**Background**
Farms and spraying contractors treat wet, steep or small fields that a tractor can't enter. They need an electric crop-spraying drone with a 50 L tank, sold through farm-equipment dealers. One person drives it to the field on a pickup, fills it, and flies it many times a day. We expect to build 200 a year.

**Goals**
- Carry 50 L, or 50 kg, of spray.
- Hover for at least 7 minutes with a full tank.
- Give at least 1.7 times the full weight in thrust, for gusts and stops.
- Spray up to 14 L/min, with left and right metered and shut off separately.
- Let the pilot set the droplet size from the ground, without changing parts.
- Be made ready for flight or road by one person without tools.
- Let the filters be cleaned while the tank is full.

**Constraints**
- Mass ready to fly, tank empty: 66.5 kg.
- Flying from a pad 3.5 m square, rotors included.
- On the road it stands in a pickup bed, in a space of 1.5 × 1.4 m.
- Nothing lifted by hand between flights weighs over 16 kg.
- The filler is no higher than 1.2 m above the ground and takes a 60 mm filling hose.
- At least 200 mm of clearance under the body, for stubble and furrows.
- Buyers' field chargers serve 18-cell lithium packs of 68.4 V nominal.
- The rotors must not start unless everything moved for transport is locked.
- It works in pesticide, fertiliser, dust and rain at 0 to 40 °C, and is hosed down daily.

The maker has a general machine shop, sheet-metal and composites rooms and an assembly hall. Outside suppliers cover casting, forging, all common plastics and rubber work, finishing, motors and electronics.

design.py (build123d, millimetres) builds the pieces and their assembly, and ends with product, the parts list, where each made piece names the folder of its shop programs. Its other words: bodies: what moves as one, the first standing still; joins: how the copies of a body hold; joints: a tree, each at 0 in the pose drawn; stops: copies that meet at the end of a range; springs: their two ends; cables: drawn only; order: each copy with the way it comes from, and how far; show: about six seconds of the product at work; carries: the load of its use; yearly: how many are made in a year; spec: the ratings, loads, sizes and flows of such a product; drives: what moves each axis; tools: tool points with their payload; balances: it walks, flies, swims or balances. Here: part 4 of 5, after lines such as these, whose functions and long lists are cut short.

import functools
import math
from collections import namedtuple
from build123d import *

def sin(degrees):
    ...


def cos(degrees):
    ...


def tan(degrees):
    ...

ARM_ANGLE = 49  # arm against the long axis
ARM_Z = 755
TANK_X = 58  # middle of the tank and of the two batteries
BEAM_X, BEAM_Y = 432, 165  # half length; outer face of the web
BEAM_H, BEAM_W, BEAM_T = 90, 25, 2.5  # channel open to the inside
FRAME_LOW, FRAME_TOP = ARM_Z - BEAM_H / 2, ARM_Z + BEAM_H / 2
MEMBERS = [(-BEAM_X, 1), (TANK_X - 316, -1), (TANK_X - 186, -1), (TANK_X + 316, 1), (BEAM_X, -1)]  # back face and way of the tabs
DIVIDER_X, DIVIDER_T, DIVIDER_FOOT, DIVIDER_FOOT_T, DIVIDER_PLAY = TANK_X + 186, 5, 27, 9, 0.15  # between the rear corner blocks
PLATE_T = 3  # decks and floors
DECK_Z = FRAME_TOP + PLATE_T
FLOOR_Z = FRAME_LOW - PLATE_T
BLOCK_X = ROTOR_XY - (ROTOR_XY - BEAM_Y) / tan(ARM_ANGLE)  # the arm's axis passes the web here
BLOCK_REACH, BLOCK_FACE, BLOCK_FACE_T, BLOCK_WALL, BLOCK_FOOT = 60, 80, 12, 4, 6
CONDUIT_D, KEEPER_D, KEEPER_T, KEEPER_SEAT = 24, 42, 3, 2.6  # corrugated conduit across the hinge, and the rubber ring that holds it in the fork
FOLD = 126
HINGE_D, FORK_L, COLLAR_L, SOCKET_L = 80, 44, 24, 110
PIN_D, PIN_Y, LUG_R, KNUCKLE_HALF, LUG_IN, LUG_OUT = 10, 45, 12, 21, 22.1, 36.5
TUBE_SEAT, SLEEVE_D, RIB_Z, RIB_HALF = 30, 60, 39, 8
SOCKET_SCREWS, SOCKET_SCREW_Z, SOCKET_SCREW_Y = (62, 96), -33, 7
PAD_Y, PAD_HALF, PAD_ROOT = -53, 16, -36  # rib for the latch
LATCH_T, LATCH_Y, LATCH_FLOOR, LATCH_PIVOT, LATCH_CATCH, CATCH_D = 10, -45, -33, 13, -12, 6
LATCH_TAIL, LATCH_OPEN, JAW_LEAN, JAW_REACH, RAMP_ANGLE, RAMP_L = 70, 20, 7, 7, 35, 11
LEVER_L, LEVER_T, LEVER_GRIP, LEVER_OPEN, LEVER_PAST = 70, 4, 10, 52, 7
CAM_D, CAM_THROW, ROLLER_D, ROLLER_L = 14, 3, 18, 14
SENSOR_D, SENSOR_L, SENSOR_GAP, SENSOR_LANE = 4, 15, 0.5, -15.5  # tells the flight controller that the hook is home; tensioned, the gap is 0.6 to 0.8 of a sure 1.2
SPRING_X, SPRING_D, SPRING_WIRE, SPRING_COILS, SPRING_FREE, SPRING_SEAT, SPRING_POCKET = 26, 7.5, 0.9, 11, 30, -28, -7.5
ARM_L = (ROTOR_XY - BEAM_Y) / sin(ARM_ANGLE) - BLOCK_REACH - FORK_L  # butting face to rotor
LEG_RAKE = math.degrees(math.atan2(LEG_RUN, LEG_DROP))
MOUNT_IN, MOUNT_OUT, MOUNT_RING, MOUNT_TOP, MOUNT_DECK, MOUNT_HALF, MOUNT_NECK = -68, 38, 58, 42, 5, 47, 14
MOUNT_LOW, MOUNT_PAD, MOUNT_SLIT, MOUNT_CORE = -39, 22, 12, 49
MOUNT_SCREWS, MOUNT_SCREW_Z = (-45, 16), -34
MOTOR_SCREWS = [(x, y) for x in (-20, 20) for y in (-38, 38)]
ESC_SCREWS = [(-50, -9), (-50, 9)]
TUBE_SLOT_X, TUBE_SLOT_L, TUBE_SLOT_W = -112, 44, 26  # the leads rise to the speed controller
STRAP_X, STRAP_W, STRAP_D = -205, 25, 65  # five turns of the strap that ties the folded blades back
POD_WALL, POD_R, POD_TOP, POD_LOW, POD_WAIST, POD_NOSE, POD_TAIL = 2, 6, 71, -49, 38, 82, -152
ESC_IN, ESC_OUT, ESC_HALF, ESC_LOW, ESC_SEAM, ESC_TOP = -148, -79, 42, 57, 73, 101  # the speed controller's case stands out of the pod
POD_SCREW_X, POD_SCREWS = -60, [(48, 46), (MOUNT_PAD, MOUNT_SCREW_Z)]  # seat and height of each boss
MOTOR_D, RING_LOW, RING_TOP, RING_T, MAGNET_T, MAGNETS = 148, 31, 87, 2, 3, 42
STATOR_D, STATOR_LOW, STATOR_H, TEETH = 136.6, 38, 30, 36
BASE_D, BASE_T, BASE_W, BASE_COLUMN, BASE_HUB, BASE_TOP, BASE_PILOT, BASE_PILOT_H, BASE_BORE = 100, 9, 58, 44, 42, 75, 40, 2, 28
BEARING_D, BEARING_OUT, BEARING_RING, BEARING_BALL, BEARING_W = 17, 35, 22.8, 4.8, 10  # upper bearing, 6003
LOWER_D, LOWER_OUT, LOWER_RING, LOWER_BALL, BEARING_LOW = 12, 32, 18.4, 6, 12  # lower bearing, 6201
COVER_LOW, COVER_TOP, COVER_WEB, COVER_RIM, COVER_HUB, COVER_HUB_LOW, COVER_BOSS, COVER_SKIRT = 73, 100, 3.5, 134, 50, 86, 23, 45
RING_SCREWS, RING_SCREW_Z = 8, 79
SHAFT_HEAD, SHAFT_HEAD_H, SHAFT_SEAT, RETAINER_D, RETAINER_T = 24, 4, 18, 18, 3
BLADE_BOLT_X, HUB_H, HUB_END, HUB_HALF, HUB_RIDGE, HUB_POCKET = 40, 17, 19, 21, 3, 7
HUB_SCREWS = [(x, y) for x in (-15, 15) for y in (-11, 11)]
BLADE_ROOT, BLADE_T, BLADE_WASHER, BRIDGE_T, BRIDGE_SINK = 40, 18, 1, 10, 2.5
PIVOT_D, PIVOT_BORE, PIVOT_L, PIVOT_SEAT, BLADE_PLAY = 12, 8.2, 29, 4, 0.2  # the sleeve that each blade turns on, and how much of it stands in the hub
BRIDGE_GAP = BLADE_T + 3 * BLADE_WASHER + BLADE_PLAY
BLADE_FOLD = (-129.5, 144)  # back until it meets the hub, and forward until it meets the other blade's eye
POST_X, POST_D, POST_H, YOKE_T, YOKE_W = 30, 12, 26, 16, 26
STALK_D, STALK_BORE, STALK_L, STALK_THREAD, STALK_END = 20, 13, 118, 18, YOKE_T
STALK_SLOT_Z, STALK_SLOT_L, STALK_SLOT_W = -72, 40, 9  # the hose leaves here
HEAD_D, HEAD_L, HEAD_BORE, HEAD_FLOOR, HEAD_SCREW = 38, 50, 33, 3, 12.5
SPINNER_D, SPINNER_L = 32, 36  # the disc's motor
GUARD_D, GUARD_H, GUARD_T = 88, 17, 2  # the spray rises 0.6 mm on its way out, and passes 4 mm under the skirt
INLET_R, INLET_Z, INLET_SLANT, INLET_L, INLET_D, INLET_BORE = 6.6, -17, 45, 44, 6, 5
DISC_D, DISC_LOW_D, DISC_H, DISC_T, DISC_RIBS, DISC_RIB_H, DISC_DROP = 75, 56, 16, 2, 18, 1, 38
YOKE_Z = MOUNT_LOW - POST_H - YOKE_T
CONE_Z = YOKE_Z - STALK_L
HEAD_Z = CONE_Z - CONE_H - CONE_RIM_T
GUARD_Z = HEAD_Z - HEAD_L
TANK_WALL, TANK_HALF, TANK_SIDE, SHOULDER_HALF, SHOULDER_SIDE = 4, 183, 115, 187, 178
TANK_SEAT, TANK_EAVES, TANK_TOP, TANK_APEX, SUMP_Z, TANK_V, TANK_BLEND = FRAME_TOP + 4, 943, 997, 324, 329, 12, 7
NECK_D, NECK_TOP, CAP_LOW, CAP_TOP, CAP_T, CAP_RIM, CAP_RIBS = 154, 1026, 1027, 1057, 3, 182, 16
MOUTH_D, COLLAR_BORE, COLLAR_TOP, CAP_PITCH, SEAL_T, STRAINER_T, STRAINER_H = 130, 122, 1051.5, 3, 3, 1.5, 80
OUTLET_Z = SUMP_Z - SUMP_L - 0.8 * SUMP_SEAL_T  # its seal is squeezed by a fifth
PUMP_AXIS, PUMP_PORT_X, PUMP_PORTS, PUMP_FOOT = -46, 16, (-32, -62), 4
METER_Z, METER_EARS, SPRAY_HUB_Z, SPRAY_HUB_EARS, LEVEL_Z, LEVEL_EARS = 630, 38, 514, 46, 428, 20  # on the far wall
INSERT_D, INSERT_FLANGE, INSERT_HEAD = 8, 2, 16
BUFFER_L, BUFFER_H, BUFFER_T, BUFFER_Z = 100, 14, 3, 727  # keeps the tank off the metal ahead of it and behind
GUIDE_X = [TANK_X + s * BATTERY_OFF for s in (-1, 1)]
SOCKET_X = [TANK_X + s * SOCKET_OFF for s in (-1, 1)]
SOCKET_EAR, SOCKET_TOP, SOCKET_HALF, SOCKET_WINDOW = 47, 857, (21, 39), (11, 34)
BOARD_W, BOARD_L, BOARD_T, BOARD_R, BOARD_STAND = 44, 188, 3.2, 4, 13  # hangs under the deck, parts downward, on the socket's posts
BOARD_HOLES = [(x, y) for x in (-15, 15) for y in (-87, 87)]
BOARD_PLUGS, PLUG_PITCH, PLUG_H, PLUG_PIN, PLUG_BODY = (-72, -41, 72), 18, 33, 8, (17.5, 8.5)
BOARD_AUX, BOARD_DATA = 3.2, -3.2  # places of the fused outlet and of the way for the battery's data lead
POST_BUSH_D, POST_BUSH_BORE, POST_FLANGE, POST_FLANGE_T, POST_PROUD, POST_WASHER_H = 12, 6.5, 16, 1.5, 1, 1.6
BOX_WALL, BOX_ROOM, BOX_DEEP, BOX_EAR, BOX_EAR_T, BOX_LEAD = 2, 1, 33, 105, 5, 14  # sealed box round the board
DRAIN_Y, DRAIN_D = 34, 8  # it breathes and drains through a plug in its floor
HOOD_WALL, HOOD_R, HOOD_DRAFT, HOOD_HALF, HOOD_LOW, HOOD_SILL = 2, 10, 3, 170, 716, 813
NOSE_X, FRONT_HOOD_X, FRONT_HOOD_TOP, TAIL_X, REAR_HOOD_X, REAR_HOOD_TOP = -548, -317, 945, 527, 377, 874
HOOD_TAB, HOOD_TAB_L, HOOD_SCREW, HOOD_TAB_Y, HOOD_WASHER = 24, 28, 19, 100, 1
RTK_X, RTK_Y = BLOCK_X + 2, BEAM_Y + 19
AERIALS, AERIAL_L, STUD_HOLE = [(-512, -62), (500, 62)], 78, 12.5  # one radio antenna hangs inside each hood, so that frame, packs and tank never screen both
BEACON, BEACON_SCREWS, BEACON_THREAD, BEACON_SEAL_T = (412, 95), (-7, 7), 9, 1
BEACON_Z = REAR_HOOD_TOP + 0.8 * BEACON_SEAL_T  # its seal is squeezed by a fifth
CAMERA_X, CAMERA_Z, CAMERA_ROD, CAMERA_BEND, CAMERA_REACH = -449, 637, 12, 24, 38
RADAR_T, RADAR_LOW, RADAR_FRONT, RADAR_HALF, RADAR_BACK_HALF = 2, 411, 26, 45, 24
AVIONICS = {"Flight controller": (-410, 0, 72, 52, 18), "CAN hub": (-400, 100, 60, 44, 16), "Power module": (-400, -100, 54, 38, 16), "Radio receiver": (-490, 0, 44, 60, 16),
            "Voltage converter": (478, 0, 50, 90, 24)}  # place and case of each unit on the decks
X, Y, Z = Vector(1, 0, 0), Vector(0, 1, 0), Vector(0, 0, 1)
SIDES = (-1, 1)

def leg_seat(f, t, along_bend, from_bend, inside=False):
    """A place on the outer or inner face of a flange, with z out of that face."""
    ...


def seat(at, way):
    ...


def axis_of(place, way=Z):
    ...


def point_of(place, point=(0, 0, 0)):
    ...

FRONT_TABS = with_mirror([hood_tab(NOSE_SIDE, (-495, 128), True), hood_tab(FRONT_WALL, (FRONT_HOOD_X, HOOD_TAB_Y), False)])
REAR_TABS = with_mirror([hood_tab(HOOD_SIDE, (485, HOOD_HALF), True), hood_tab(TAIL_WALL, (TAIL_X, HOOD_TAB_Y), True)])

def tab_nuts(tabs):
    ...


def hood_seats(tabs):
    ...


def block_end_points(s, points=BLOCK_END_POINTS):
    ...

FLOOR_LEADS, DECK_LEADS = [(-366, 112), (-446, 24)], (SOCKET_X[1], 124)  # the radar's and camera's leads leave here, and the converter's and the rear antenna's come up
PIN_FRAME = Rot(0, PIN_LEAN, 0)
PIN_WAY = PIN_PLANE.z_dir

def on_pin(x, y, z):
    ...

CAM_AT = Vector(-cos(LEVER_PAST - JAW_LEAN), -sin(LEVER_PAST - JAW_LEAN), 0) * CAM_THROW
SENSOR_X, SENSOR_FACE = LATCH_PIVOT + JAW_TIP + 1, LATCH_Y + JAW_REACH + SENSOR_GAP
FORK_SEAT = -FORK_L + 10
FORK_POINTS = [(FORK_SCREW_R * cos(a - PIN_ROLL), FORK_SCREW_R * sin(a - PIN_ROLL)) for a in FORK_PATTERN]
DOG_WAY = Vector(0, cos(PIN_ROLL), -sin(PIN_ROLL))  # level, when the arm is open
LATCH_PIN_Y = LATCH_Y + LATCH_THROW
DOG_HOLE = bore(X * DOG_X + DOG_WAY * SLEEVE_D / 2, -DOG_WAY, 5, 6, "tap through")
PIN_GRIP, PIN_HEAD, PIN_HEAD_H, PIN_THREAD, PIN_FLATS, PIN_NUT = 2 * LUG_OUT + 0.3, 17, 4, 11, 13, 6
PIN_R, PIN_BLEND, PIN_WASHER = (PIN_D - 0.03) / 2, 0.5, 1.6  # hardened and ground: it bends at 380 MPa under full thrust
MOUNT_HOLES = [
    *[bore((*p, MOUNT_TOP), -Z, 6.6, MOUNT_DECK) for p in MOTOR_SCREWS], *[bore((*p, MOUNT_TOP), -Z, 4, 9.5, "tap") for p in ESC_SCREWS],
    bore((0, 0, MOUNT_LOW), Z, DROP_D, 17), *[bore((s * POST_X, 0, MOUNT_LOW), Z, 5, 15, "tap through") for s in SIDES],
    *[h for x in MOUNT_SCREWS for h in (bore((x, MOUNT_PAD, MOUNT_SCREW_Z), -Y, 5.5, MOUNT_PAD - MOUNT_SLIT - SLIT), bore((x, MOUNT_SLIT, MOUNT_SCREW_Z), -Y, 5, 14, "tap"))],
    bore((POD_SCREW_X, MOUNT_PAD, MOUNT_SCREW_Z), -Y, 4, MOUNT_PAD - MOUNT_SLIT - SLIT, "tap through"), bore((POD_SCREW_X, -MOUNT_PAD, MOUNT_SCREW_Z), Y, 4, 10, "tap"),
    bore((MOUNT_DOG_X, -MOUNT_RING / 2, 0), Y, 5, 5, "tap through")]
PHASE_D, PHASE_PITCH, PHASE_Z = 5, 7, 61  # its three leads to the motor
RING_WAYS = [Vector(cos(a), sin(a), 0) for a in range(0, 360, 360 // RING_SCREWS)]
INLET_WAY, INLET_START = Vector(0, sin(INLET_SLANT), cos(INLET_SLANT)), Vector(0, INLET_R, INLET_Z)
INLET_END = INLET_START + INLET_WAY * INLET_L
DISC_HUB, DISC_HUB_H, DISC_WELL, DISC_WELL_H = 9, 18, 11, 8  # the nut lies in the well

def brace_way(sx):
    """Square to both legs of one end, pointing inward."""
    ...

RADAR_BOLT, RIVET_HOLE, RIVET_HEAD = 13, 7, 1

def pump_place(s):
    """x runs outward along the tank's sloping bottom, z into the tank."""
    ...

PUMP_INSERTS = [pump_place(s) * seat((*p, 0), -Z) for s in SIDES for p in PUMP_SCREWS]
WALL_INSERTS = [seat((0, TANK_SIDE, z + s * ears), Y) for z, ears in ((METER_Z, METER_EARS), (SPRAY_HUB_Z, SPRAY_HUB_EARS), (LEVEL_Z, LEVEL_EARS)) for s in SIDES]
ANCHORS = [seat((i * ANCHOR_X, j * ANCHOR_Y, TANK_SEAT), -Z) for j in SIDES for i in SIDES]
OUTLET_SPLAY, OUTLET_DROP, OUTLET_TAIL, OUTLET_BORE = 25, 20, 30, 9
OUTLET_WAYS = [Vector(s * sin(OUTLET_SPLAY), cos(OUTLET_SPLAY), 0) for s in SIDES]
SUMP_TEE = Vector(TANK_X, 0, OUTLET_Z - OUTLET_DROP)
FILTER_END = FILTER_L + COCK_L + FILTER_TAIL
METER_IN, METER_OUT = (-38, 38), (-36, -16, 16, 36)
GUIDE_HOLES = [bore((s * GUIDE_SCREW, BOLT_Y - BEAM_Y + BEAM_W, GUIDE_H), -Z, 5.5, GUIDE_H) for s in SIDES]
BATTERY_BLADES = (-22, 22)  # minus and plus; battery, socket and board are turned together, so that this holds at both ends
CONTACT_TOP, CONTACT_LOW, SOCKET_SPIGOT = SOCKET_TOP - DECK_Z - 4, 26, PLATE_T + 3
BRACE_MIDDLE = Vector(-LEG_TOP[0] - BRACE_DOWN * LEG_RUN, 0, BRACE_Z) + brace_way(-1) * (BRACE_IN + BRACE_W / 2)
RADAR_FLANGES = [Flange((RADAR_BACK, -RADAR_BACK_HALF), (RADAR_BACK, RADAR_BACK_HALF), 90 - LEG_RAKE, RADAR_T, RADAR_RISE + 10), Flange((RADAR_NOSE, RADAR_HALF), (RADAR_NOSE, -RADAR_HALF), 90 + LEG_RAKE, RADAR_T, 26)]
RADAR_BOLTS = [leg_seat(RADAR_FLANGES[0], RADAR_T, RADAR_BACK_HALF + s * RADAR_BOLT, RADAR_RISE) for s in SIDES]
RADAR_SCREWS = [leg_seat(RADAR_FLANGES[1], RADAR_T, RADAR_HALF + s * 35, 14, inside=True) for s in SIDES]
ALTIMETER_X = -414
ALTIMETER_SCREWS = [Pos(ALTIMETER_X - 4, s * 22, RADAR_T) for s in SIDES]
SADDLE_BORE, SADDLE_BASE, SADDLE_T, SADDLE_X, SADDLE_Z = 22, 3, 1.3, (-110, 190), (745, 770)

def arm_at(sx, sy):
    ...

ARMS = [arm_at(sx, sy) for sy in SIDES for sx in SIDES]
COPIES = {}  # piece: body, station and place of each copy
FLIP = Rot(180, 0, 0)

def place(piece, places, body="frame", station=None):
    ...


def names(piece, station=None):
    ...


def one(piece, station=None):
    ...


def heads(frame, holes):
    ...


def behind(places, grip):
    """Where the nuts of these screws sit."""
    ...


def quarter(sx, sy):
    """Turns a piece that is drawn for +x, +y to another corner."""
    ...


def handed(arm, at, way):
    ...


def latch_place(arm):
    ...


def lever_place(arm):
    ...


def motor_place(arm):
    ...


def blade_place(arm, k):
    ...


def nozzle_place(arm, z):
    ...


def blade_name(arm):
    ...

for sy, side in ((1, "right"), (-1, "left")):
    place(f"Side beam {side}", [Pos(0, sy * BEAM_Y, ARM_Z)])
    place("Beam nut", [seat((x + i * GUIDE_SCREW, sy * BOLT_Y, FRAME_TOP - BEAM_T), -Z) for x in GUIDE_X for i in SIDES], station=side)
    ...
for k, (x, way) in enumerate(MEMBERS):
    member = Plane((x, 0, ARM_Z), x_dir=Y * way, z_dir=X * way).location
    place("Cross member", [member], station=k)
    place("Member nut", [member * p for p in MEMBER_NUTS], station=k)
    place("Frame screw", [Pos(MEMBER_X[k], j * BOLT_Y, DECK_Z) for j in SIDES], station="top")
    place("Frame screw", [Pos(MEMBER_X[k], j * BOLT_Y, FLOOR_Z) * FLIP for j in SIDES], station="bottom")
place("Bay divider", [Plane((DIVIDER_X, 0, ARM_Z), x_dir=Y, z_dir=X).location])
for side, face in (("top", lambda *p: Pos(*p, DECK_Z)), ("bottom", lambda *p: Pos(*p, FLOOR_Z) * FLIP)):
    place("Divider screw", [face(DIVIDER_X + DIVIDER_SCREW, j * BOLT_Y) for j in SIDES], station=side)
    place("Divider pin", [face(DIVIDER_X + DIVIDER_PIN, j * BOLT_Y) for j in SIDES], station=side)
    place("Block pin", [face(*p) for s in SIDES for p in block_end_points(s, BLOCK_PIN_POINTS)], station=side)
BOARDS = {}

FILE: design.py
for k, (s, end, tabs) in enumerate(((-1, "Front", FRONT_TABS), (1, "Rear", REAR_TABS))):
    place(f"{end} deck", [Pos(0, 0, FRAME_TOP)])
    place(f"{end} floor", [Pos(0, 0, FLOOR_Z)])
    place(f"{end} hood", [Location()])
    place("Deck nut", [*[Pos(0, 0, FRAME_TOP) * p for p in tab_nuts(tabs)], *[Pos(SOCKET_X[k], j * BOX_EAR, DECK_Z) for j in SIDES]], station=end)
    place("Socket nut", [seat((SOCKET_X[k], j * SOCKET_EAR, FRAME_TOP), -Z) for j in SIDES], station=end)
    place("Hood washer", hood_seats(tabs))
    place("Hood screw", [p * Pos(0, 0, 0.8 * HOOD_WASHER) for p in hood_seats(tabs)])  # its washer is squeezed by a fifth
    place("Block end screw", [Pos(*p, DECK_Z) for p in block_end_points(s)], station="top")
    place("Block end screw", [Pos(*p, FLOOR_Z) * FLIP for p in block_end_points(s)], station="bottom")
    place("Cross brace", [Plane((-s * BRACE_MIDDLE.X, 0, BRACE_MIDDLE.Z), x_dir=brace_way(s), z_dir=(-s * sin(LEG_RAKE), 0, cos(LEG_RAKE))).location], station=end)
    socket = Pos(SOCKET_X[k], 0, DECK_Z) * quarter(s, s)  # turned with its battery
    box = socket * Pos(0, 0, -PLATE_T) * Rot(0, 180, 0)
    board = BOARDS[s] = box * Pos(0, 0, BOARD_STAND)
    place("Board standoff", [box * Pos(*p) for p in BOARD_HOLES], station=end)
    place("Distribution board", [board], station=end)
    place("Power plug", [board * Pos(0, y, BOARD_T) for y in BOARD_PLUGS], station=end)
    place("Board screw", [board * Pos(*p, BOARD_T) for p in BOARD_HOLES], station=end)
    place("Post bush", [board * Pos(0, y, 0) for y in BATTERY_BLADES], station=end)
    place("Post washer", [board * Pos(0, y, BOARD_T + POST_FLANGE_T) for y in BATTERY_BLADES], station=end)
    place("Post screw", [board * Pos(0, y, BOARD_T + POST_FLANGE_T + POST_WASHER_H) for y in BATTERY_BLADES], station=end)
    place("Box seal", [box], station=end)
    place("Board box", [box], station=end)
    place("Lead seal", [box * Pos(0, 0, BOX_DEEP)], station=end)
    place("Drain plug", [box * Pos(0, DRAIN_Y, BOX_DEEP)], station=end)
    place("Box screw", [box * Pos(0, j * BOX_EAR, BOX_EAR_T) for j in SIDES], station=end)
    guides = [Pos(GUIDE_X[k], j * (BEAM_Y - BEAM_W), DECK_Z) * quarter(j, j) for j in SIDES]
    place("Battery guide", guides, station=end)
    place("Guide screw", [p for guide in guides for p in heads(guide, GUIDE_HOLES)])
    place("Socket seal", [socket], station=end)
    place("Battery socket", [socket], station=end)
    place("Socket contact", [socket * Pos(0, y, 0) for y in BATTERY_BLADES], station=end)
    place("Socket screw", [socket * Pos(0, j * SOCKET_EAR, 4) for j in SIDES], station=end)
    place("Radio antenna", [Pos(*AERIALS[k], FRAME_TOP) * FLIP], station=end)
    place("Aerial nut", [Pos(*AERIALS[k], DECK_Z)], station=end)
    place("Battery", [Pos(GUIDE_X[k], 0, 0) * quarter(s, s)], station=end)

place("Front gasket", [Pos(0, 0, DECK_Z)])
place("Rear gasket", [Pos(0, 0, DECK_Z)])
for unit, (x, y, *_) in AVIONICS.items():
    place(unit, [Pos(x, y, DECK_Z)])
place("RTK antenna", [Pos(-RTK_X, j * RTK_Y, DECK_Z) for j in SIDES])
place("Antenna nut", [Pos(-RTK_X, j * RTK_Y, FRAME_TOP) * FLIP for j in SIDES])
place("Beacon", [Pos(*BEACON, BEACON_Z)])
place("Beacon seal", [Pos(*BEACON, BEACON_Z - BEACON_SEAL_T)])
place("Beacon screw", [Pos(*BEACON, REAR_HOOD_TOP - HOOD_WALL) * Pos(x, 0, 0) * FLIP for x in BEACON_SCREWS])
place("Grommet", [Pos(*p, FRAME_LOW) for p in FLOOR_LEADS])
place("Deck grommet", [Pos(*DECK_LEADS, DECK_Z)])
place("Camera stay", [Pos(CAMERA_X, 0, FLOOR_Z - PIN_WASHER)])
place("Stay washer", [Pos(CAMERA_X, 0, FRAME_LOW), Pos(CAMERA_X, 0, FLOOR_Z) * FLIP])
place("Stay screw", [Pos(CAMERA_X, 0, FRAME_LOW + PIN_WASHER)])
place("Camera", [Plane((CAMERA_X - CAMERA_REACH, 0, CAMERA_Z), x_dir=Z, z_dir=-X).location])
RADAR = Pos(0, 0, RADAR_LOW)
RADAR_FACE = RADAR * leg_seat(RADAR_FLANGES[1], RADAR_T, RADAR_HALF, 14)
place("Radar bracket", [RADAR])
place("Obstacle radar", [RADAR_FACE])
place("Height radar", [Pos(ALTIMETER_X, 0, RADAR_LOW)])
place("Radar screw", [RADAR * p for p in RADAR_SCREWS + ALTIMETER_SCREWS])
place("Radar bolt", [RADAR * p for p in RADAR_BOLTS])
place("Rivet nut", [RADAR * p * Pos(0, 0, -RADAR_T - RIVET_HEAD) for p in RADAR_BOLTS])

TANK = Pos(TANK_X, 0, 0)
PUMPS = {"front": TANK * pump_place(-1), "rear": TANK * pump_place(1)}
UNIT_Y = TANK_SIDE + INSERT_FLANGE
place("Tank", [TANK])
place("Neck collar", [TANK * Pos(0, 0, NECK_TOP)])
place("Strainer", [TANK * Pos(0, 0, COLLAR_TOP - STRAINER_T)])
place("Tank cap", [TANK * Pos(0, 0, CAP_LOW)])
place("Cap seal", [TANK * Pos(0, 0, CAP_TOP - CAP_T - SEAL_T)])
place("Sump boss", [TANK * Pos(0, 0, SUMP_Z)])
place("Sump seal", [TANK * Pos(0, 0, OUTLET_Z)])
place("Sump outlet", [TANK * Pos(0, 0, OUTLET_Z)])
place("Outlet swivel", [TANK * Pos(0, 0, OUTLET_Z)])
place("Tank insert", [TANK * p for p in PUMP_INSERTS + WALL_INSERTS])
place("Tank anchor", [TANK * p for p in ANCHORS])
place("Tank buffer", [Plane((TANK_X + s * (DIVIDER_X - TANK_X), 0, BUFFER_Z), x_dir=Y, z_dir=X * -s).location for s in SIDES])
place("Tank screw", [TANK * p * Pos(0, 0, INSERT_FLANGE + PUMP_FOOT) for p in PUMP_INSERTS + WALL_INSERTS])
place("Flow meter", [TANK * Pos(0, UNIT_Y, METER_Z)])
place("Spray controller", [TANK * Pos(0, UNIT_Y, SPRAY_HUB_Z)])
place("Level sensor", [TANK * Pos(0, UNIT_Y, LEVEL_Z)])
for end, pump in PUMPS.items():
    place("Pump case", [pump], station=end)
    place("Pump rotor", [pump], f"{end} pump shaft", end)
    near = -axis_of(pump, Y).Y
    place("Port plug", [pump * seat((PUMP_PORT_X, near * 40, z), Y * near) for z in PUMP_PORTS], station=end)
    place("Suction filter", [pump * Plane((PUMP_PORT_X, -near * 40, PUMP_PORTS[1]), x_dir=X, z_dir=Y * -near).location], station=end)

for a in ARMS:
    fixed, limb, rotor, disc = [functools.partial(place, body=body, station=a.name) for body in ("frame", f"{a.name} arm", f"{a.name} rotor", f"{a.name} disc")]
    up, latch, motor, base = PIN_WAY * -a.sx, latch_place(a), motor_place(a), a.frame * Pos(0, 0, MOUNT_TOP)
    pin = handed(a, Y * PIN_Y + up * PIN_GRIP / 2, up)
    fixed(f"Hinge fork {a.side}", [a.hinge])
    fixed("Fork screw", [handed(a, Vector(FORK_SEAT, *p), X) for p in FORK_POINTS])
    fixed("Hinge pin", [pin])
    fixed("Pin washer", behind([pin], PIN_GRIP))
    fixed("Pin nut", behind([pin], PIN_GRIP + PIN_WASHER))
    fixed("Catch pin", [handed(a, on_pin(LATCH_CATCH, LATCH_Y, 0) + up * PAD_HALF, -up)])
    fixed("Lock sensor", [handed(a, on_pin(SENSOR_X, SENSOR_FACE, 0), Y)])
    fixed("Conduit ring", [a.hinge * Plane((-FORK_L, 0, 0), x_dir=Y * a.hand, z_dir=X).location])
    place("Latch lever", [lever_place(a)], f"{a.name} lever", a.name)
    place("Catch roller", [lever_place(a) * Pos(CAM_AT - Z * ((ROLLER_L + LEVER_T) / 2))], f"{a.name} lever", a.name)
    limb(f"Arm socket {a.side}", [a.hinge])
    limb("Hinge bush", [handed(a, on_pin(0, PIN_Y, s * LUG_IN), PIN_WAY * -s) for s in SIDES])
    limb("Latch pin", [a.hinge * PIN_FRAME * Pos(LATCH_PIVOT, a.hand * LATCH_PIN_Y, 0) * Rot(0, 0, 90 - 90 * a.hand)])
    limb("Latch nut", [handed(a, on_pin(LATCH_PIVOT, LATCH_PIN_Y, -PAD_HALF), -PIN_WAY)])
    limb("Latch spring", [latch * seat((SPRING_X, SPRING_POCKET, 0), Y)])
    place("Arm latch", [latch], f"{a.name} latch", a.name)
    limb("Socket clamp screw", [handed(a, Vector(x, SOCKET_SCREW_Y, SOCKET_SCREW_Z), Y) for x in SOCKET_SCREWS])
    limb("Dog screw", [handed(a, DOG_HOLE.at, DOG_WAY)])
    limb("Arm tube", [a.frame])
    limb("Blade strap", [a.frame * seat((STRAP_X, 0, 0), X)])
    limb("Motor mount", [a.frame])
    limb("Mount dog screw", heads(a.frame, MOUNT_HOLES[-1:]))
    limb("Mount clamp screw", [a.frame * seat((x, MOUNT_PAD, MOUNT_SCREW_Z), Y) for x in MOUNT_SCREWS])
    limb("Speed controller", [a.frame])
    limb("Controller screw", [a.frame * Pos(*p, 2 * POD_SCREWS[0][1] - MOUNT_TOP) for p in ESC_SCREWS])
    limb("Pod shell left", [a.frame])
    limb("Pod shell right", [a.frame])
    limb("Pod screw", [a.frame * seat((POD_SCREW_X, s * (y + POD_WALL), z), Y * s) for s in SIDES for y, z in POD_SCREWS])
    for piece in ("Motor base", "Stator core", "Stator winding"):
        limb(piece, [base])
    limb("Motor screw", [base * Pos(*p, -MOUNT_DECK) * FLIP for p in MOTOR_SCREWS])
    for bearing, z in (("Lower bearing", BEARING_LOW), ("Bearing", BASE_TOP - BEARING_W)):
        limb(f"{bearing} outer", [motor * Pos(0, 0, z)])
        rotor(f"{bearing} inner", [motor * Pos(0, 0, z)])
    rotor("Preload spring", [motor * Pos(0, 0, BASE_TOP)])
    for piece in ("Rotor cover", "Magnet ring", "Rotor shaft"):
        rotor(piece, [motor])
    rotor("Ring screw", [motor * seat(way * MOTOR_D / 2 + Z * RING_SCREW_Z, way) for way in RING_WAYS])
    rotor("Thrust washer", [motor * Pos(0, 0, BEARING_LOW) * FLIP])
    rotor("Thrust screw", [motor * Pos(0, 0, BEARING_LOW - RETAINER_T) * FLIP])
    rotor("Blade hub", [motor * Pos(0, 0, COVER_TOP)])
    rotor("Hub screw", [motor * Pos(*p, COVER_TOP + HUB_H - HUB_POCKET) for p in HUB_SCREWS])
    rotor("Blade bridge", [motor * Pos(0, 0, COVER_TOP + HUB_H + BRIDGE_GAP)])
    for k in (0, 1):
        root = blade_place(a, k)
        place(blade_name(a), [root], f"{a.name} blade {k + 1}", a.name)
        rotor("Lower blade washer", [root * Pos(0, 0, -BLADE_WASHER)])
        rotor("Upper blade washer", [root * Pos(0, 0, BLADE_T)])
        rotor("Pressure washer", [root * Pos(0, 0, BLADE_T + BLADE_WASHER)])
        rotor("Blade spring", [root * Pos(0, 0, BLADE_T + 2 * BLADE_WASHER)])
        rotor("Blade sleeve", [root * Pos(0, 0, -BLADE_WASHER - PIVOT_SEAT)])
        rotor("Blade bolt", [root * Pos(0, 0, BRIDGE_GAP + BRIDGE_T - BRIDGE_SINK - BLADE_WASHER)])
    limb("Nozzle yoke", [a.frame * Pos(0, 0, YOKE_Z)])
    limb("Yoke screw", [a.frame * Pos(s * POST_X, 0, YOKE_Z + 8) * FLIP for s in SIDES])
    for piece, z in (("Nozzle stalk", YOKE_Z), ("Nozzle cone", CONE_Z), ("Nozzle head", HEAD_Z), ("Nozzle guard", GUARD_Z), ("Nozzle motor case", GUARD_Z + HEAD_FLOOR)):
        limb(piece, [nozzle_place(a, z)])
    limb("Nozzle screw", [nozzle_place(a, GUARD_Z - GUARD_T) * Pos(s * HEAD_SCREW, 0, 0) * FLIP for s in SIDES])
    limb("Feed tube", [nozzle_place(a, GUARD_Z) * seat(INLET_START, INLET_WAY)])
    disc("Nozzle motor rotor", [nozzle_place(a, GUARD_Z + HEAD_FLOOR)])
    for piece in ("Spray disc", "Disc cup"):
        disc(piece, [nozzle_place(a, GUARD_Z - DISC_DROP)])
    disc("Disc nut", [nozzle_place(a, GUARD_Z - DISC_DROP + DISC_WELL_H) * FLIP])
    limb("Stalk liner", [nozzle_place(a, YOKE_Z + STALK_END)])

# All are stainless, A2-70. Screws and turned threads without a lock nut are set with medium threadlocker
FASTENERS = {
    "Beam nut": "CLINCH M5", "Member nut": "CLINCH M5", "Deck nut": "CLINCH M4", "Frame screw": "ISO7380 M5x12", "Block end screw": "ISO7380 M5x12", "Block screw": "ISO7380 M6x20", "Block nut": "ISO10511 M6",
    "Rest screw": "ISO7380 M5x25", "Rest nut": "ISO10511 M5", "Plug bolt": "ISO7380 M6x50", "Plug nut": "ISO10511 M6", "Leg screw": "ISO4762 M8x25", "Leg washer": "ISO7089 M8",
    "Brace bolt": "ISO4762 M6x75", "Brace nut": "ISO10511 M6", "Gusset leg bolt": "ISO4762 M6x55", "Gusset brace bolt": "ISO4762 M6x35", "Gusset nut": "ISO10511 M6",
    "Divider screw": "ISO7380 M5x16", "Anchor screw": "ISO4762 M6x16", "Post screw": "ISO4762 M6x16", "Box screw": "ISO7380 M4x10",
    "Hood screw": "ISO7380 M4x10", "Board screw": "ISO7380 M3x8", "Guide screw": "ISO7380 M5x25", "Socket screw": "ISO7380 M4x12", "Antenna nut": "ISO4035 M12", "Aerial nut": "ISO4035 M12", "Beacon screw": "ISO7380 M4x10",
    "Stay screw": "ISO7380 M6x16", "Radar screw": "ISO7380 M4x8", "Radar bolt": "ISO7380 M5x16", "Tank screw": "ISO4762 M4x12", "Fork screw": "ISO4762 M6x20",
    "Pin nut": "ISO10511 M6", "Catch pin": "ISO2338 6x32", "Latch nut": "ISO10511 M6", "Socket clamp screw": "ISO4762 M5x20", "Dog screw": "ISO4026 M5x8", "Mount dog screw": "ISO4026 M5x8",
    "Mount clamp screw": "ISO4762 M5x20", "Controller screw": "ISO4762 M4x16", "Pod screw": "ISO4762 M4x10", "Motor screw": "ISO4762 M6x16", "Ring screw": "ISO7380 M3x8", "Thrust screw": "ISO4762 M6x16",
    "Hub screw": "ISO4762 M5x20", "Blade bolt": "ISO7380 M8x45", "Yoke screw": "ISO4762 M5x45", "Nozzle screw": "ISO4762 M3x10", "Disc nut": "ISO10511 M4"}


# ================================================================ cables and hoses
# Each lead ends in a keyed plug, each hose in an ear clip, and the tank's hoses have quick couplings above the flow meter.
def waypoint(body, at, way):
    return [body, [round(v, 1) for v in at], [round(v, 3) for v in way]]


def run(body, points, d):
    """Points and directions along a line whose corners are bent to three diameters."""
    p = [Vector(v) for v in points]
    ways = [(b - a).normalized() for a, b in zip(p, p[1:])]
    through = [(p[0], ways[0])]
    for corner, before, after in zip(p[1:], ways, ways[1:]):
        turn = before.get_angle(after)
        reach = max(3.1 * d * tan(turn / 2), 2)
        through.append((corner - before * reach, before))
        if turn > 60:
            through.append((corner + (after - before).normalized() * reach * tan(turn / 4), (before + after).normalized()))
        through.append((corner + after * reach, after))
    through.append((p[-1], ways[-1]))
    kept = [step for step, following in zip(through, through[1:]) if (following[0] - step[0]).dot(step[1]) > 1] + through[-1:]
    return [waypoint(body, *step) for step in kept]


def cable(d, finish, *stretches):
    return {"d": d, "finish": finish, "through": [step for body, points in stretches for step in run(body, points, d)]}


def lead(d, finish, *points):
    return cable(d, finish, ("frame", points))


RED, BLACK, HOSE = "red rubber", "black rubber", "dark grey plastic"
POWER_D, SIGNAL_D, HOSE_D, FEED_D = 7, 3.5, 8, 12  # 8 AWG leads; 8 and 12 mm hoses
DUCT, UNDER_PLUGS, UNDER_LEADS, LOW_LANE, HIGH_LANE = 150, 727, 719, 738, 771
HOSE_CROSS_X = (-320, 446)  # the left hoses cross the frame clear of the board boxes
CONDUIT_END = 140  # it slides in the tube, draws 100 mm of the loom out in folding, and pushes it back as the arm opens
COIL_R, COIL_PITCH, COIL_TURNS = 18, 88, 4  # beyond it the loom lies in loose turns
TAIL_Y, TAIL_OUT, TAIL_IN = UNIT_Y + 11, METER_Z + METER_EARS + 6, METER_Z - METER_EARS - 6
HUB_FACE, UNIT_Z = AVIONICS["CAN hub"][0] + AVIONICS["CAN hub"][2] / 2, DECK_Z + 9


def from_hub(k, z):
    """Out of the CAN hub and down through the deck's window; the thin leads lie in a third row."""
    x, y, high = (-338 - 8 * (k % 2), 3.5 * k, 4 - 4 * (k % 2)) if k < 7 else (-350, 3.5 * (k - 7), -3.5)
    return [(HUB_FACE, HOOD_TAB_Y - 10.5 + y, UNIT_Z + high), (x, HOOD_TAB_Y - 10.5 + y, UNIT_Z + high), (x, HOOD_TAB_Y - 10.5 + y, z)]


def from_board(s, x, y, start, z):
    """From a place on the front (s = -1) or rear board straight down to a height."""
    p = point_of(BOARDS[s], (x, y, start))
    return [p, Vector(p.X, p.Y, z)]


def from_plug(s, y, pole, z):
    return from_board(s, pole * PLUG_PITCH / 2, y, BOARD_T + PLUG_H, z)


def arm_cables(k, a):
    body, sx, sy = f"{a.name} arm", a.sx, a.sy
    lane = lambda s, w, z: point_of(a.frame, (s, sx * sy * w, z))
    web = -ARM_L - FORK_L - BLOCK_REACH
    in_duct = lambda w, z: lane(web + (DUCT - BEAM_Y - w * cos(ARM_ANGLE)) / sin(ARM_ANGLE), w, z)
    from_bay = lambda w, z: [(sx * (BLOCK_X + 26 - w), sy * 135, ARM_Z + z), lane(web + 32, w, z)]
    fork = lambda w, z: lane(-ARM_L - FORK_L + 4, w, z)

    def tube(w, z):
        start, phase = CONDUIT_END - ARM_L, math.degrees(math.atan2(z, w))
        turns = [lane(start + 40 + k * COIL_PITCH / 4, COIL_R * cos(phase + 90 * k), COIL_R * sin(phase + 90 * k)) for k in range(4 * COIL_TURNS + 1)]
        return [lane(TUBE_SEAT - ARM_L, w, z), lane(start, w, z), *turns, lane(start + 80 + COIL_TURNS * COIL_PITCH, w, z)]

    def from_avionics(k, w, z):
        if sx < 0:
            return [*from_hub(k, 760), *([(-330, -90, 760)] if sy < 0 else []), *from_bay(w, z)]
        return [*from_hub(k, HIGH_LANE), *([(-330, -100, HIGH_LANE)] if sy < 0 else []), (-300, sy * DUCT, HIGH_LANE), (200, sy * DUCT, HIGH_LANE), (222, sy * DUCT, 758), in_duct(w, z)]

    out = [cable(CONDUIT_D, "black plastic", ("frame", [lane(-ARM_L - FORK_L - 10, 0, 0), fork(0, 0)]), (body, [lane(TUBE_SEAT - ARM_L, 0, 0), lane(CONDUIT_END - ARM_L, 0, 0)]))]
    for s, finish in ((1, RED), (-1, BLACK)):
        plug, w = from_plug(sx, sx * sy * BOARD_PLUGS[-1], s, UNDER_PLUGS), 4 * s
        x = plug[0].X
        way = [(x, sy * DUCT, 766 - 4 * s), in_duct(w, 4)] if sx > 0 else from_bay(w, 4)
        out.append(cable(POWER_D, finish, ("frame", [*plug, (x, sy * 106, UNDER_PLUGS), *way, fork(w, 4)]), (body, [*tube(w, 4), lane(TUBE_SLOT_X, w, 4), lane(TUBE_SLOT_X, w, MOUNT_TOP)])))
    out.append(cable(SIGNAL_D, BLACK, ("frame", [*from_avionics(k, 5, -3), fork(5, -3)]), (body, [*tube(5, -3), lane(TUBE_SLOT_X + 12, 5, -3), lane(TUBE_SLOT_X + 12, 5, MOUNT_TOP)])))
    sensor = [point_of(a.hinge, (x, a.hand * y, on_pin(SENSOR_X, 0, 0).Z * share)) for x, y, share in (
        (-FORK_L - 20, SENSOR_LANE, 0), (-FORK_L + 4, SENSOR_LANE, 0), (on_pin(SENSOR_X, 0, 0).X, SENSOR_LANE + 1, 1), (on_pin(SENSOR_X, 0, 0).X, SENSOR_FACE + SENSOR_L, 1))]
    out.append(lead(2, BLACK, *from_avionics(7 + k, SENSOR_LANE, 0), *sensor))
    x, z = TANK_X + METER_OUT[k], 743 if sy < 0 else 751
    way = [(x, TAIL_Y, TAIL_OUT), (x, TAIL_Y, z), *([(x + sx * 45, TAIL_Y, z), (x + sx * 95, DUCT, z)] if sx == sy else [(x + sx * 42, DUCT, z)])]
    if sy > 0:
        way.append(in_duct(-2, -5))
    else:
        way += [(HOSE_CROSS_X[1], DUCT, z), (HOSE_CROSS_X[1], -DUCT, 745), in_duct(-2, -5)] if sx > 0 else [(HOSE_CROSS_X[0], DUCT, z), (HOSE_CROSS_X[0], -70, z), *from_bay(-2, -5)]
    nozzle, tail = lambda y, z, x=0: point_of(nozzle_place(a, z), (x, y, 0)), INLET_END + Z * GUARD_Z
    out.append(cable(HOSE_D, HOSE, ("frame", [*way, fork(-2, -5)]),
                     (body, [*tube(-2, -5), lane(-85, -2, -5), lane(-45, 0, 12), nozzle(2, 12), nozzle(2, YOKE_Z + STALK_SLOT_Z + 17), nozzle(tail.Y + 14, CONE_Z - 30), nozzle(tail.Y + 14, tail.Z + 14 / tan(INLET_SLANT)), nozzle(tail.Y, tail.Z)])))
    for d, s, x, y in ((3, -95, -1.5, -3.8), (2, -100, 2.5, -3.8)):  # the nozzle motor's power and CAN leads
        out.append(cable(d, BLACK, (body, [lane(s, 0, MOUNT_TOP), lane(s, 0, 15), lane(-50, 8, d - 3), nozzle(y, d - 3, x), nozzle(y, GUARD_Z + HEAD_FLOOR + SPINNER_L, x)])))
    out += [cable(PHASE_D, BLACK, (body, [lane(ESC_OUT, w, PHASE_Z), lane(-38, w, PHASE_Z), lane(-38, w, MOUNT_TOP + STATOR_LOW - 6)])) for w in (-PHASE_PITCH, 0, PHASE_PITCH)]
    return out


def tank_cables(s):
    pump = PUMPS["rear" if s > 0 else "front"]
    outlet, inlet = [point_of(pump, (PUMP_PORT_X, s * y, z)) for y, z in zip((36, 40 + FILTER_END), PUMP_PORTS)]
    way, driver = OUTLET_WAYS[s < 0], point_of(pump, (102, s * 24, -20))
    tail, bend = SUMP_TEE + way * OUTLET_TAIL, 3.5 * FEED_D
    straight = tail + Vector(-s * (1 - cos(OUTLET_SPLAY)), sin(OUTLET_SPLAY), 0) * bend
    r = abs(inlet.X - straight.X) / 2  # each pump draws from the farther tail, so that its hose lies in a wide bow; one bow passes over the other
    bow = [(Vector(inlet.X - s * r * (1 + cos(angle)), inlet.Y + r * sin(angle), inlet.Z + rise), Vector(s * sin(angle), cos(angle), 0))
           for angle, rise in ((0, 8 + 7 * s), (45, 6 + 7 * s), (90, 4 + 5 * s), (135, 1 + 2 * s))]
    x = TANK_X + s * METER_IN[1]
    return [{"d": FEED_D, "finish": HOSE, "through": [waypoint("frame", *step) for step in ((tail, way), (straight, Y), *bow, (inlet, -Y))]},
            lead(FEED_D, HOSE, outlet, (outlet.X, TAIL_Y, outlet.Z), (x, TAIL_Y, 470), (x, TAIL_Y, TAIL_IN)),
            lead(5, BLACK, (TANK_X + s * 18, UNIT_Y + 4, SPRAY_HUB_Z - SPRAY_HUB_EARS + 8), (TANK_X + s * 18, UNIT_Y + 4, 440), (driver.X, UNIT_Y + 4, 380), (driver.X, UNIT_Y + 4, driver.Z), driver)]

def body_cables():
    out = []
    for s, finish in ((1, RED), (-1, BLACK)):  # the tie joins plus to plus and minus to minus
        front, rear = [from_plug(end, BOARD_PLUGS[1], s, UNDER_LEADS) for end in SIDES]
        x, z = -339 + 4 * s, SADDLE_Z[0] - 2 + 4 * s
        out.append(lead(POWER_D, finish, *front, (x, 0, UNDER_LEADS), (x, -100, UNDER_LEADS), (x, -DUCT, z), (rear[0].X, -DUCT, z), (rear[0].X, -100, UNDER_LEADS), *rear[::-1]))
    aux, data = [{s: from_board(s, x, 0, start, z) for s in SIDES} for x, start, z in ((BOARD_AUX, BOARD_T, 744), (BOARD_DATA, SOCKET_SPIGOT - PLATE_T - BOARD_STAND, 736))]
    ends = {name: (x - length / 2, x + length / 2, y - width / 2, y + width / 2) for name, (x, y, length, width, _) in AVIONICS.items()}
    fc, hub, module, radio, converter = ends.values()
    wall, side, (up_x, up_y), (eye_x, eye_y) = UNIT_Y + 3, SPRAY_HUB_Z + 15, DECK_LEADS, FLOOR_LEADS[1]
    radar, radio_top = point_of(RADAR_FACE, (20, 12, 0)), DECK_Z + AVIONICS["Radio receiver"][4]
    out += [
        lead(4, RED, *aux[-1], (-342, 0, 744), (-342, -HOOD_TAB_Y, 744), (-342, -HOOD_TAB_Y, UNIT_Z), (module[1], -HOOD_TAB_Y, UNIT_Z)),
        lead(3, BLACK, *data[-1], (-354, 0, 736), *from_hub(11, 736)[::-1]),
        lead(3, BLACK, *data[1], (up_x, 100, 736), (up_x, DUCT - 4, HIGH_LANE - 4), (-300, DUCT - 4, HIGH_LANE - 4), *from_hub(12, HIGH_LANE - 4)[::-1]),
        lead(3, RED, (module[0], -HOOD_TAB_Y, UNIT_Z), (-478, -HOOD_TAB_Y, UNIT_Z), (-478, radio[2], UNIT_Z)),
        lead(2.5, BLACK, (*AERIALS[0], FRAME_TOP + 12), (*AERIALS[0], 834), (-500, -18, 834), (-500, -18, radio_top)),
        lead(2.5, BLACK, (*AERIALS[1], FRAME_TOP + 12), (*AERIALS[1], 836), (up_x - 4, up_y, 836), (up_x - 4, up_y, HIGH_LANE + 2), (up_x - 22, DUCT, HIGH_LANE + 2), (-300, DUCT, HIGH_LANE + 2),
             (-330, 105, HIGH_LANE + 2), (-330, 105, 838), (-500, 18, 838), (-500, 18, radio_top)),
        lead(2.5, BLACK, (-478, radio[3], UNIT_Z), (-478, 62, UNIT_Z), (-440, 62, 824), (-352, 62, 824), (-352, 87, 824), (-352, 87, 750), (eye_x - 2, 87, 750), (eye_x - 2, eye_y, 750), (eye_x - 2, eye_y, CAMERA_Z + 6),
             (CAMERA_X - CAMERA_REACH - 4, eye_y, CAMERA_Z + 6)),
        lead(SIGNAL_D, BLACK, (-400, module[3], UNIT_Z), (-400, fc[2], UNIT_Z)), lead(SIGNAL_D, BLACK, (-400, fc[3], UNIT_Z), (-400, hub[2], UNIT_Z)), lead(SIGNAL_D, BLACK, (fc[0], 0, UNIT_Z), (radio[1], 0, UNIT_Z)),
        *[lead(3, BLACK, (-RTK_X, j * RTK_Y, DECK_Z - 12), (-RTK_X, j * RTK_Y, 770), (-275, j * 140, 770), (-330, j * 90, 770), (-330, j * 90, 826), (-345, j * 12, UNIT_Z), (fc[1], j * 12, UNIT_Z)) for j in SIDES],
        lead(4, RED, (module[1], -88, DECK_Z + 4), (-356, -88, DECK_Z + 4), (-356, 83, DECK_Z + 4), (hub[1], 83, DECK_Z + 4)),
        lead(5, RED, *aux[1], (up_x, 30, 744), (up_x + 2, up_y - 3, 744), (up_x + 2, up_y - 3, 824), (470, up_y - 3, UNIT_Z + 4), (470, converter[3], UNIT_Z + 4)),
        lead(5, BLACK, (486, converter[3], UNIT_Z + 4), (486, up_y + 4, UNIT_Z + 4), (up_x + 2, up_y + 4, 826), (up_x + 2, up_y + 4, LOW_LANE), (up_x - 22, DUCT - 5, LOW_LANE), (172, DUCT - 5, LOW_LANE),
             (140, wall + 2, LOW_LANE), (120, wall + 2, LOW_LANE), (120, wall + 2, side), (TANK_X + 26, wall + 2, side)),
        lead(3, BLACK, (*BEACON, BEACON_Z), (*BEACON, 845), (470, 20, 845), (470, 20, DECK_Z + AVIONICS["Voltage converter"][4])),
        lead(SIGNAL_D, BLACK, *from_hub(4, LOW_LANE), (-300, DUCT, LOW_LANE), (-80, DUCT, LOW_LANE), (-40, wall, LOW_LANE), (-4, wall, LOW_LANE), (-4, wall, side), (TANK_X - 26, wall, side)),
        lead(SIGNAL_D, BLACK, *from_hub(5, 760), (*FLOOR_LEADS[0], 745), (*FLOOR_LEADS[0], 690), (-432, 172, 462), (-436, 12, 446), radar),
        lead(SIGNAL_D, BLACK, *from_hub(6, 745), (-400, DUCT, 745), (eye_x + 1.5, DUCT, 745), (eye_x + 1.5, eye_y, 745), (eye_x + 1.5, eye_y, CAMERA_Z), (CAMERA_X - CAMERA_REACH - 4, eye_y, CAMERA_Z)),
        lead(3, BLACK, point_of(RADAR_FACE, (-22, 12, 0)), (-452, 12, 400), (ALTIMETER_X - 20, 12, 400)),
        lead(3, BLACK, (TANK_X + 18, TAIL_Y, SPRAY_HUB_Z + SPRAY_HUB_EARS - 8), (TANK_X + 18, TAIL_Y, METER_Z - METER_EARS + 8)),
        lead(3, BLACK, (TANK_X + 6, UNIT_Y + 16, LEVEL_Z + LEVEL_EARS - 8), (TANK_X + 6, UNIT_Y + 16, SPRAY_HUB_Z - SPRAY_HUB_EARS + 8))]
    return out


# ================================================================ order of assembly
def put(piece, station=None, way=Z, travel=60, own=True, **more):
    """A step for each direction that copies of this piece come from; the way is the piece's own unless own is false."""
    steps = {}
    for k, (_, where, p) in enumerate(COPIES[piece]):
        if station in (None, where):
            steps.setdefault(tuple(round(v, 4) + 0.0 for v in (axis_of(p, way) if own else way)), []).append(f"{piece}-{k + 1}")
    return [{"put": group, "from": list(way), "travel": travel, **more} for way, group in steps.items()]


def first(piece, station=None):
    return [{"put": names(piece, station)}]


def group(name, steps, way, travel):
    return [{"group": name, "steps": steps}, {"put": [f"@{name}"], "from": list(way), "travel": travel}]


def beam_steps(side):
    return [*first(f"Side beam {side}"), *put("Beam nut", side, travel=5), *put("Corner block", side, Y), *put("Block screw", side), *put("Block nut", side),
            *put("Rest holder", side, Y), *put("Rest strut", side, Y if side == "right" else -Y, own=False), *put("Rest screw", side), *put("Rest nut", side), *put("Cable saddle", side)]


def skid_steps(side):
    return [*first("Skid loop", side), *[{"put": [foot], "along": one("Skid loop", side)} for foot in names("Foot sleeve", side)],
            *put("Leg plug", side, travel=90), *put("Plug bolt", side), *put("Plug nut", side, travel=20)]


def arm_steps(a):
    at, out = a.name, axis_of(a.hinge * PIN_FRAME, X)
    lower, upper = [[one(f"{bearing} outer", at), one(f"{bearing} inner", at)] for bearing in ("Lower bearing", "Bearing")]
    bell = [*first("Rotor cover", at), *put("Rotor shaft", at, travel=100), *put("Magnet ring", at, -Z), *put("Ring screw", at, travel=15)]
    motor = [*first("Motor base", at), {"put": lower, "from": [0, 0, -1], "travel": 40}, {"put": upper, "from": [0, 0, 1], "travel": 40}, *put("Preload spring", at, travel=10),
             {"put": [one("Stator core", at), one("Stator winding", at)], "from": [0, 0, 1], "travel": 50}, *group(f"{at} bell", bell, Z, 90), *put("Thrust washer", at), *put("Thrust screw", at)]
    nozzle = [*first("Nozzle head", at), {"put": [one("Nozzle motor case", at), one("Nozzle motor rotor", at)], "from": [0, 0, 1], "travel": 100}, *put("Nozzle guard", at, -Z), *put("Feed tube", at, travel=40), *put("Nozzle screw", at),
              *put("Spray disc", at, -Z), *put("Disc cup", at, -Z), *put("Disc nut", at), *put("Nozzle cone", at), *put("Nozzle stalk", at), *put("Nozzle yoke", at), *put("Stalk liner", at)]
    bushes = [{"put": [bush], "path": [list(axis_of(p) * 16), list(axis_of(p) * 16 + axis_of(a.hinge, Y) * a.hand * 30)]} for bush, p in zip(names("Hinge bush", at), [c[2] for c in COPIES["Hinge bush"] if c[1] == at])]
    steps = [*first(f"Arm socket {a.side}", at), *bushes, *put("Arm tube", at, X, 100), *put("Blade strap", at, travel=280), *put("Dog screw", at), *put("Socket clamp screw", at), *put("Motor mount", at, X, 120), *put("Mount dog screw", at),
             *put("Mount clamp screw", at), *put("Speed controller", at), *put("Controller screw", at), *group(f"{at} motor", motor, Z, 60), *put("Motor screw", at, travel=110),
             *group(f"{at} nozzle", nozzle, -Z, 60), *put("Yoke screw", at), *put("Pod shell left", at, Y, 90), *put("Pod shell right", at, -Y, 90), *put("Pod screw", at)]
    lever = [*first("Latch lever", at), *put("Catch roller", at, -Z, 20)]
    fork = [*first(f"Hinge fork {a.side}", at), *put("Lock sensor", at, -Z, 30), *put("Conduit ring", at, -Z, 10), *group(f"{at} lever", lever, axis_of(lever_place(a), -Y), 40), *put("Catch pin", at, -Z)]
    round_roller = [list(axis_of(latch_place(a), Vector(sin(angle), -cos(angle), 0)) * length) for angle, length in ((-JAW_LEAN, 7.4), (20, 4.8), (45, 40))]
    hook = [*put("Latch spring", at, -Z), {"put": names("Arm latch", at), "path": round_roller}, *put("Latch pin", at), *put("Latch nut", at, travel=20)]
    return [*group(f"{at} fork", fork, axis_of(a.hinge, X), 60), *put("Fork screw", at), *group(f"{at} arm", steps, out, 80), *put("Hinge pin", at, travel=100), *put("Pin washer", at), *put("Pin nut", at), *hook]


def propeller_steps(a):
    pieces = ("Blade hub", "Hub screw", "Blade sleeve", "Lower blade washer", blade_name(a), "Upper blade washer", "Pressure washer", "Blade spring", "Blade bridge", "Blade bolt")
    return [step for piece in pieces for copy in ([[c] for c in names(piece, a.name)] if piece.startswith("Blade c") else [names(piece, a.name)]) for step in [{"put": copy, "from": [0, 0, 1], "travel": 50}]]


def deck_steps(end):
    return [*first(f"{end} deck"), *put("Deck nut", end, travel=5), *put("Socket nut", end, travel=5), *put("Board standoff", end, -Z, 20), *put("Box seal", end), *put("Radio antenna", end), *put("Aerial nut", end)]


def socket_steps(end):
    """On the pinned frame, as in service: the socket goes in from above, and board and box through the floor's hatch."""
    socket = {"put": [one("Battery socket", end), *names("Socket contact", end)], "from": [0, 0, 1], "travel": 40}
    board = [*first("Distribution board", end), *put("Post bush", end, travel=10), *put("Power plug", end, travel=10)]
    box = [*first("Board box", end), *put("Lead seal", end, travel=10), *put("Drain plug", end, travel=10)]
    return [*put("Socket seal", end), socket, *put("Socket screw", end), *group(f"{end} board", board, -Z, 110), *put("Post washer", end, travel=110), *put("Post screw", end, travel=110),
            *put("Board screw", end, travel=110), *group(f"{end} box", box, -Z, 110), *put("Box screw", end, travel=110)]


def order():
    """The screws of each floor and deck are tightened on the frame's jig; only then are the pins' holes drilled, through plate, beam and block or divider at once.
    Leads are plugged in as their pieces arrive: the power plugs through the floors' hatches, and the signal plugs before the hoods go on."""
    steps = beam_steps("right") + put("Bay divider", way=-Y, own=False, travel=40)
    for k in range(len(MEMBERS)):
        steps += group(f"member {k + 1}", [*first("Cross member", k), *put("Member nut", k, travel=5)], -Y, 40)
    steps += group("left beam", beam_steps("left"), -Y, 40) + put("Rest clip", way=X) + put("Tank buffer", travel=10) + put("Front floor", way=-Z) + put("Rear floor", way=-Z)
    fasten = lambda side: [step for piece in ("Frame screw", "Block end screw", "Divider screw", "Block pin", "Divider pin") for step in put(piece, side)]
    steps += fasten("bottom") + put("Grommet", way=-Z, travel=10)
    for side, sy in (("right", 1), ("left", -1)):
        steps += group(f"{side} skid", skid_steps(side), -Z, 40) + put("Leg washer", side, Y * -sy, 40, own=False) + put("Leg screw", side, travel=120)
    steps += put("Leg sleeve") + [step for sx in SIDES for sy in SIDES for step in put("Brace gusset", (sx, sy), brace_way(sx), 20, own=False)] + put("Gusset leg bolt") + put("Gusset nut", travel=20)
    radars = [*first("Radar bracket"), *put("Obstacle radar"), *put("Height radar", way=-Z), *put("Radar screw", travel=12), *group("brace", [*first("Cross brace", "Front"), *put("Rivet nut", travel=15)], Z, 60), *put("Radar bolt")]
    steps += group("front brace", radars, brace_way(-1), 20) + put("Cross brace", "Rear", X, 20) + put("Brace sleeve", travel=20) + put("Brace bolt", travel=80) + put("Gusset brace bolt") + put("Brace nut", travel=20)
    steps += put("Stay washer", travel=10) + group("camera", [*first("Camera stay"), *put("Camera")], -Z, 20) + put("Stay screw")
    steps += group("front deck", [*deck_steps("Front"), *put("RTK antenna"), *put("Antenna nut")], Z, 100)
    steps += group("rear deck", [*deck_steps("Rear"), *put("Deck grommet", travel=10)], Z, 100) + fasten("top") + socket_steps("Front") + socket_steps("Rear")
    for piece in ("Battery guide", "Guide screw", *AVIONICS, "Front gasket", "Rear gasket", "Tank pad"):
        steps += put(piece, travel=120)
    steps += [step for a in ARMS for step in arm_steps(a)]
    tank = [*first("Tank"), *put("Tank insert"), *put("Tank anchor", travel=20), *put("Sump boss", way=-Z), *put("Sump seal", way=-Z), {"put": [one("Sump outlet"), one("Outlet swivel")], "from": [0, 0, -1], "travel": 40},
            *put("Level sensor", way=Y), *put("Flow meter", way=Y),
            *put("Spray controller", way=Y), *[{"put": [one("Pump case", end), one("Pump rotor", end)], "from": [0, 0, -1], "travel": 40} for end in PUMPS], *put("Port plug"), *put("Tank screw", travel=20), *put("Suction filter", travel=20),
            *put("Neck collar"), *put("Strainer", travel=90), *group("cap", [*first("Tank cap"), *put("Cap seal", way=-Z)], Z, 40)]
    steps += group("tank", tank, Z, 700) + put("Anchor screw", travel=120)
    steps += put("Front hood", travel=240) + group("rear hood", [*first("Rear hood"), *put("Beacon seal"), *put("Beacon"), *put("Beacon screw")], Z, 180) + put("Hood washer", travel=5) + put("Hood screw", travel=12)
    return steps + [step for a in ARMS for step in propeller_steps(a)] + put("Battery", travel=420)


# ================================================================ joints
BLADES_STOWED, ROTOR_STOWED = 84, 14


def stowed(a):
    """The blades lie back along the arm, the lever is open, and the latch is pressed."""
    return {f"{a.name} lever": LEVER_OPEN, f"{a.name} latch": LATCH_OPEN, f"{a.name} rotor": -ROTOR_STOWED, f"{a.name} blade 1": a.spin * BLADES_STOWED, f"{a.name} blade 2": -a.spin * BLADES_STOWED}


def hinge(name, on, moves, at, axis, **more):
    return {"name": name, "type": "hinge", "on": on, "moves": moves, "at": list(at), "axis": list(axis), **more}


def arm_joints(a):
    """The latch holds the arm open, and the rest's clip holds it folded. A blade's friction comes from the disc spring under the bridge."""
    arm, rotor, rear = f"{a.name} arm", f"{a.name} rotor", arm_at(1, a.sy)
    before = {**stowed(a), **({**stowed(rear), f"{rear.name} fold": FOLD} if a.sx < 0 else {})}
    hooked = [one("Arm latch", a.name), one("Catch roller", a.name)]
    return [hinge(f"{a.name} fold", "frame", arm, point_of(a.hinge, (0, a.hand * PIN_Y, 0)), axis_of(a.hinge, PIN_WAY) * a.hand, range=[0, FOLD], after=before, holds_by=hooked),
            hinge(f"{a.name} latch", arm, f"{a.name} latch", latch_place(a).position, axis_of(latch_place(a)), range=[0, LATCH_OPEN], after={f"{a.name} lever": LEVER_OPEN}),
            hinge(f"{a.name} lever", "frame", f"{a.name} lever", lever_place(a).position, -axis_of(lever_place(a)), range=[0, LEVER_OPEN], holds_by=hooked),
            hinge(rotor, arm, rotor, motor_place(a).position + Z * STATOR_LOW, Z * a.spin),
            *[hinge(f"{a.name} blade {k + 1}", rotor, f"{a.name} blade {k + 1}", blade_place(a, k).position, Z * a.spin, range=list(BLADE_FOLD),
                    holds_by=[names("Upper blade washer", a.name)[k], names(blade_name(a), a.name)[k]]) for k in (0, 1)],
            hinge(f"{a.name} disc", arm, f"{a.name} disc", nozzle_place(a, GUARD_Z).position, Z)]


def arm_stops(a):
    at, blades = a.name, names(blade_name(a), a.name)
    return [{"joint": f"{at} fold", "at": 0, "between": [one(f"Arm socket {a.side}", at), one(f"Hinge fork {a.side}", at)]},
            {"joint": f"{at} fold", "at": FOLD, "between": [one("Arm tube", at), one("Rest clip", (a.sx, a.sy))]},
            *[{"joint": f"{at} lever", "at": end, "between": [one("Latch lever", at), one(f"{other} {a.side}", at)]} for end, other in ((0, "Arm socket"), (LEVER_OPEN, "Hinge fork"))],
            *[{"joint": f"{at} latch", "at": end, "between": [one("Arm latch", at), one(f"Arm socket {a.side}", at)]} for end in (0, LATCH_OPEN)],
            *[{"joint": f"{at} blade {k + 1}", "at": end, "between": [blades[k], other]} for k in (0, 1) for end, other in zip(BLADE_FOLD, (one("Blade hub", at), blades[1 - k]))]]


def joined(kind, piece, other, station=None, other_station=None):
    """Each copy of a piece with the one other copy, or with its own of as many."""
    these, those = names(piece, station), names(other, station if other_station is None else other_station or None)
    return [[a, b, kind] for a, b in zip(these, those * len(these) if len(those) == 1 else those)]
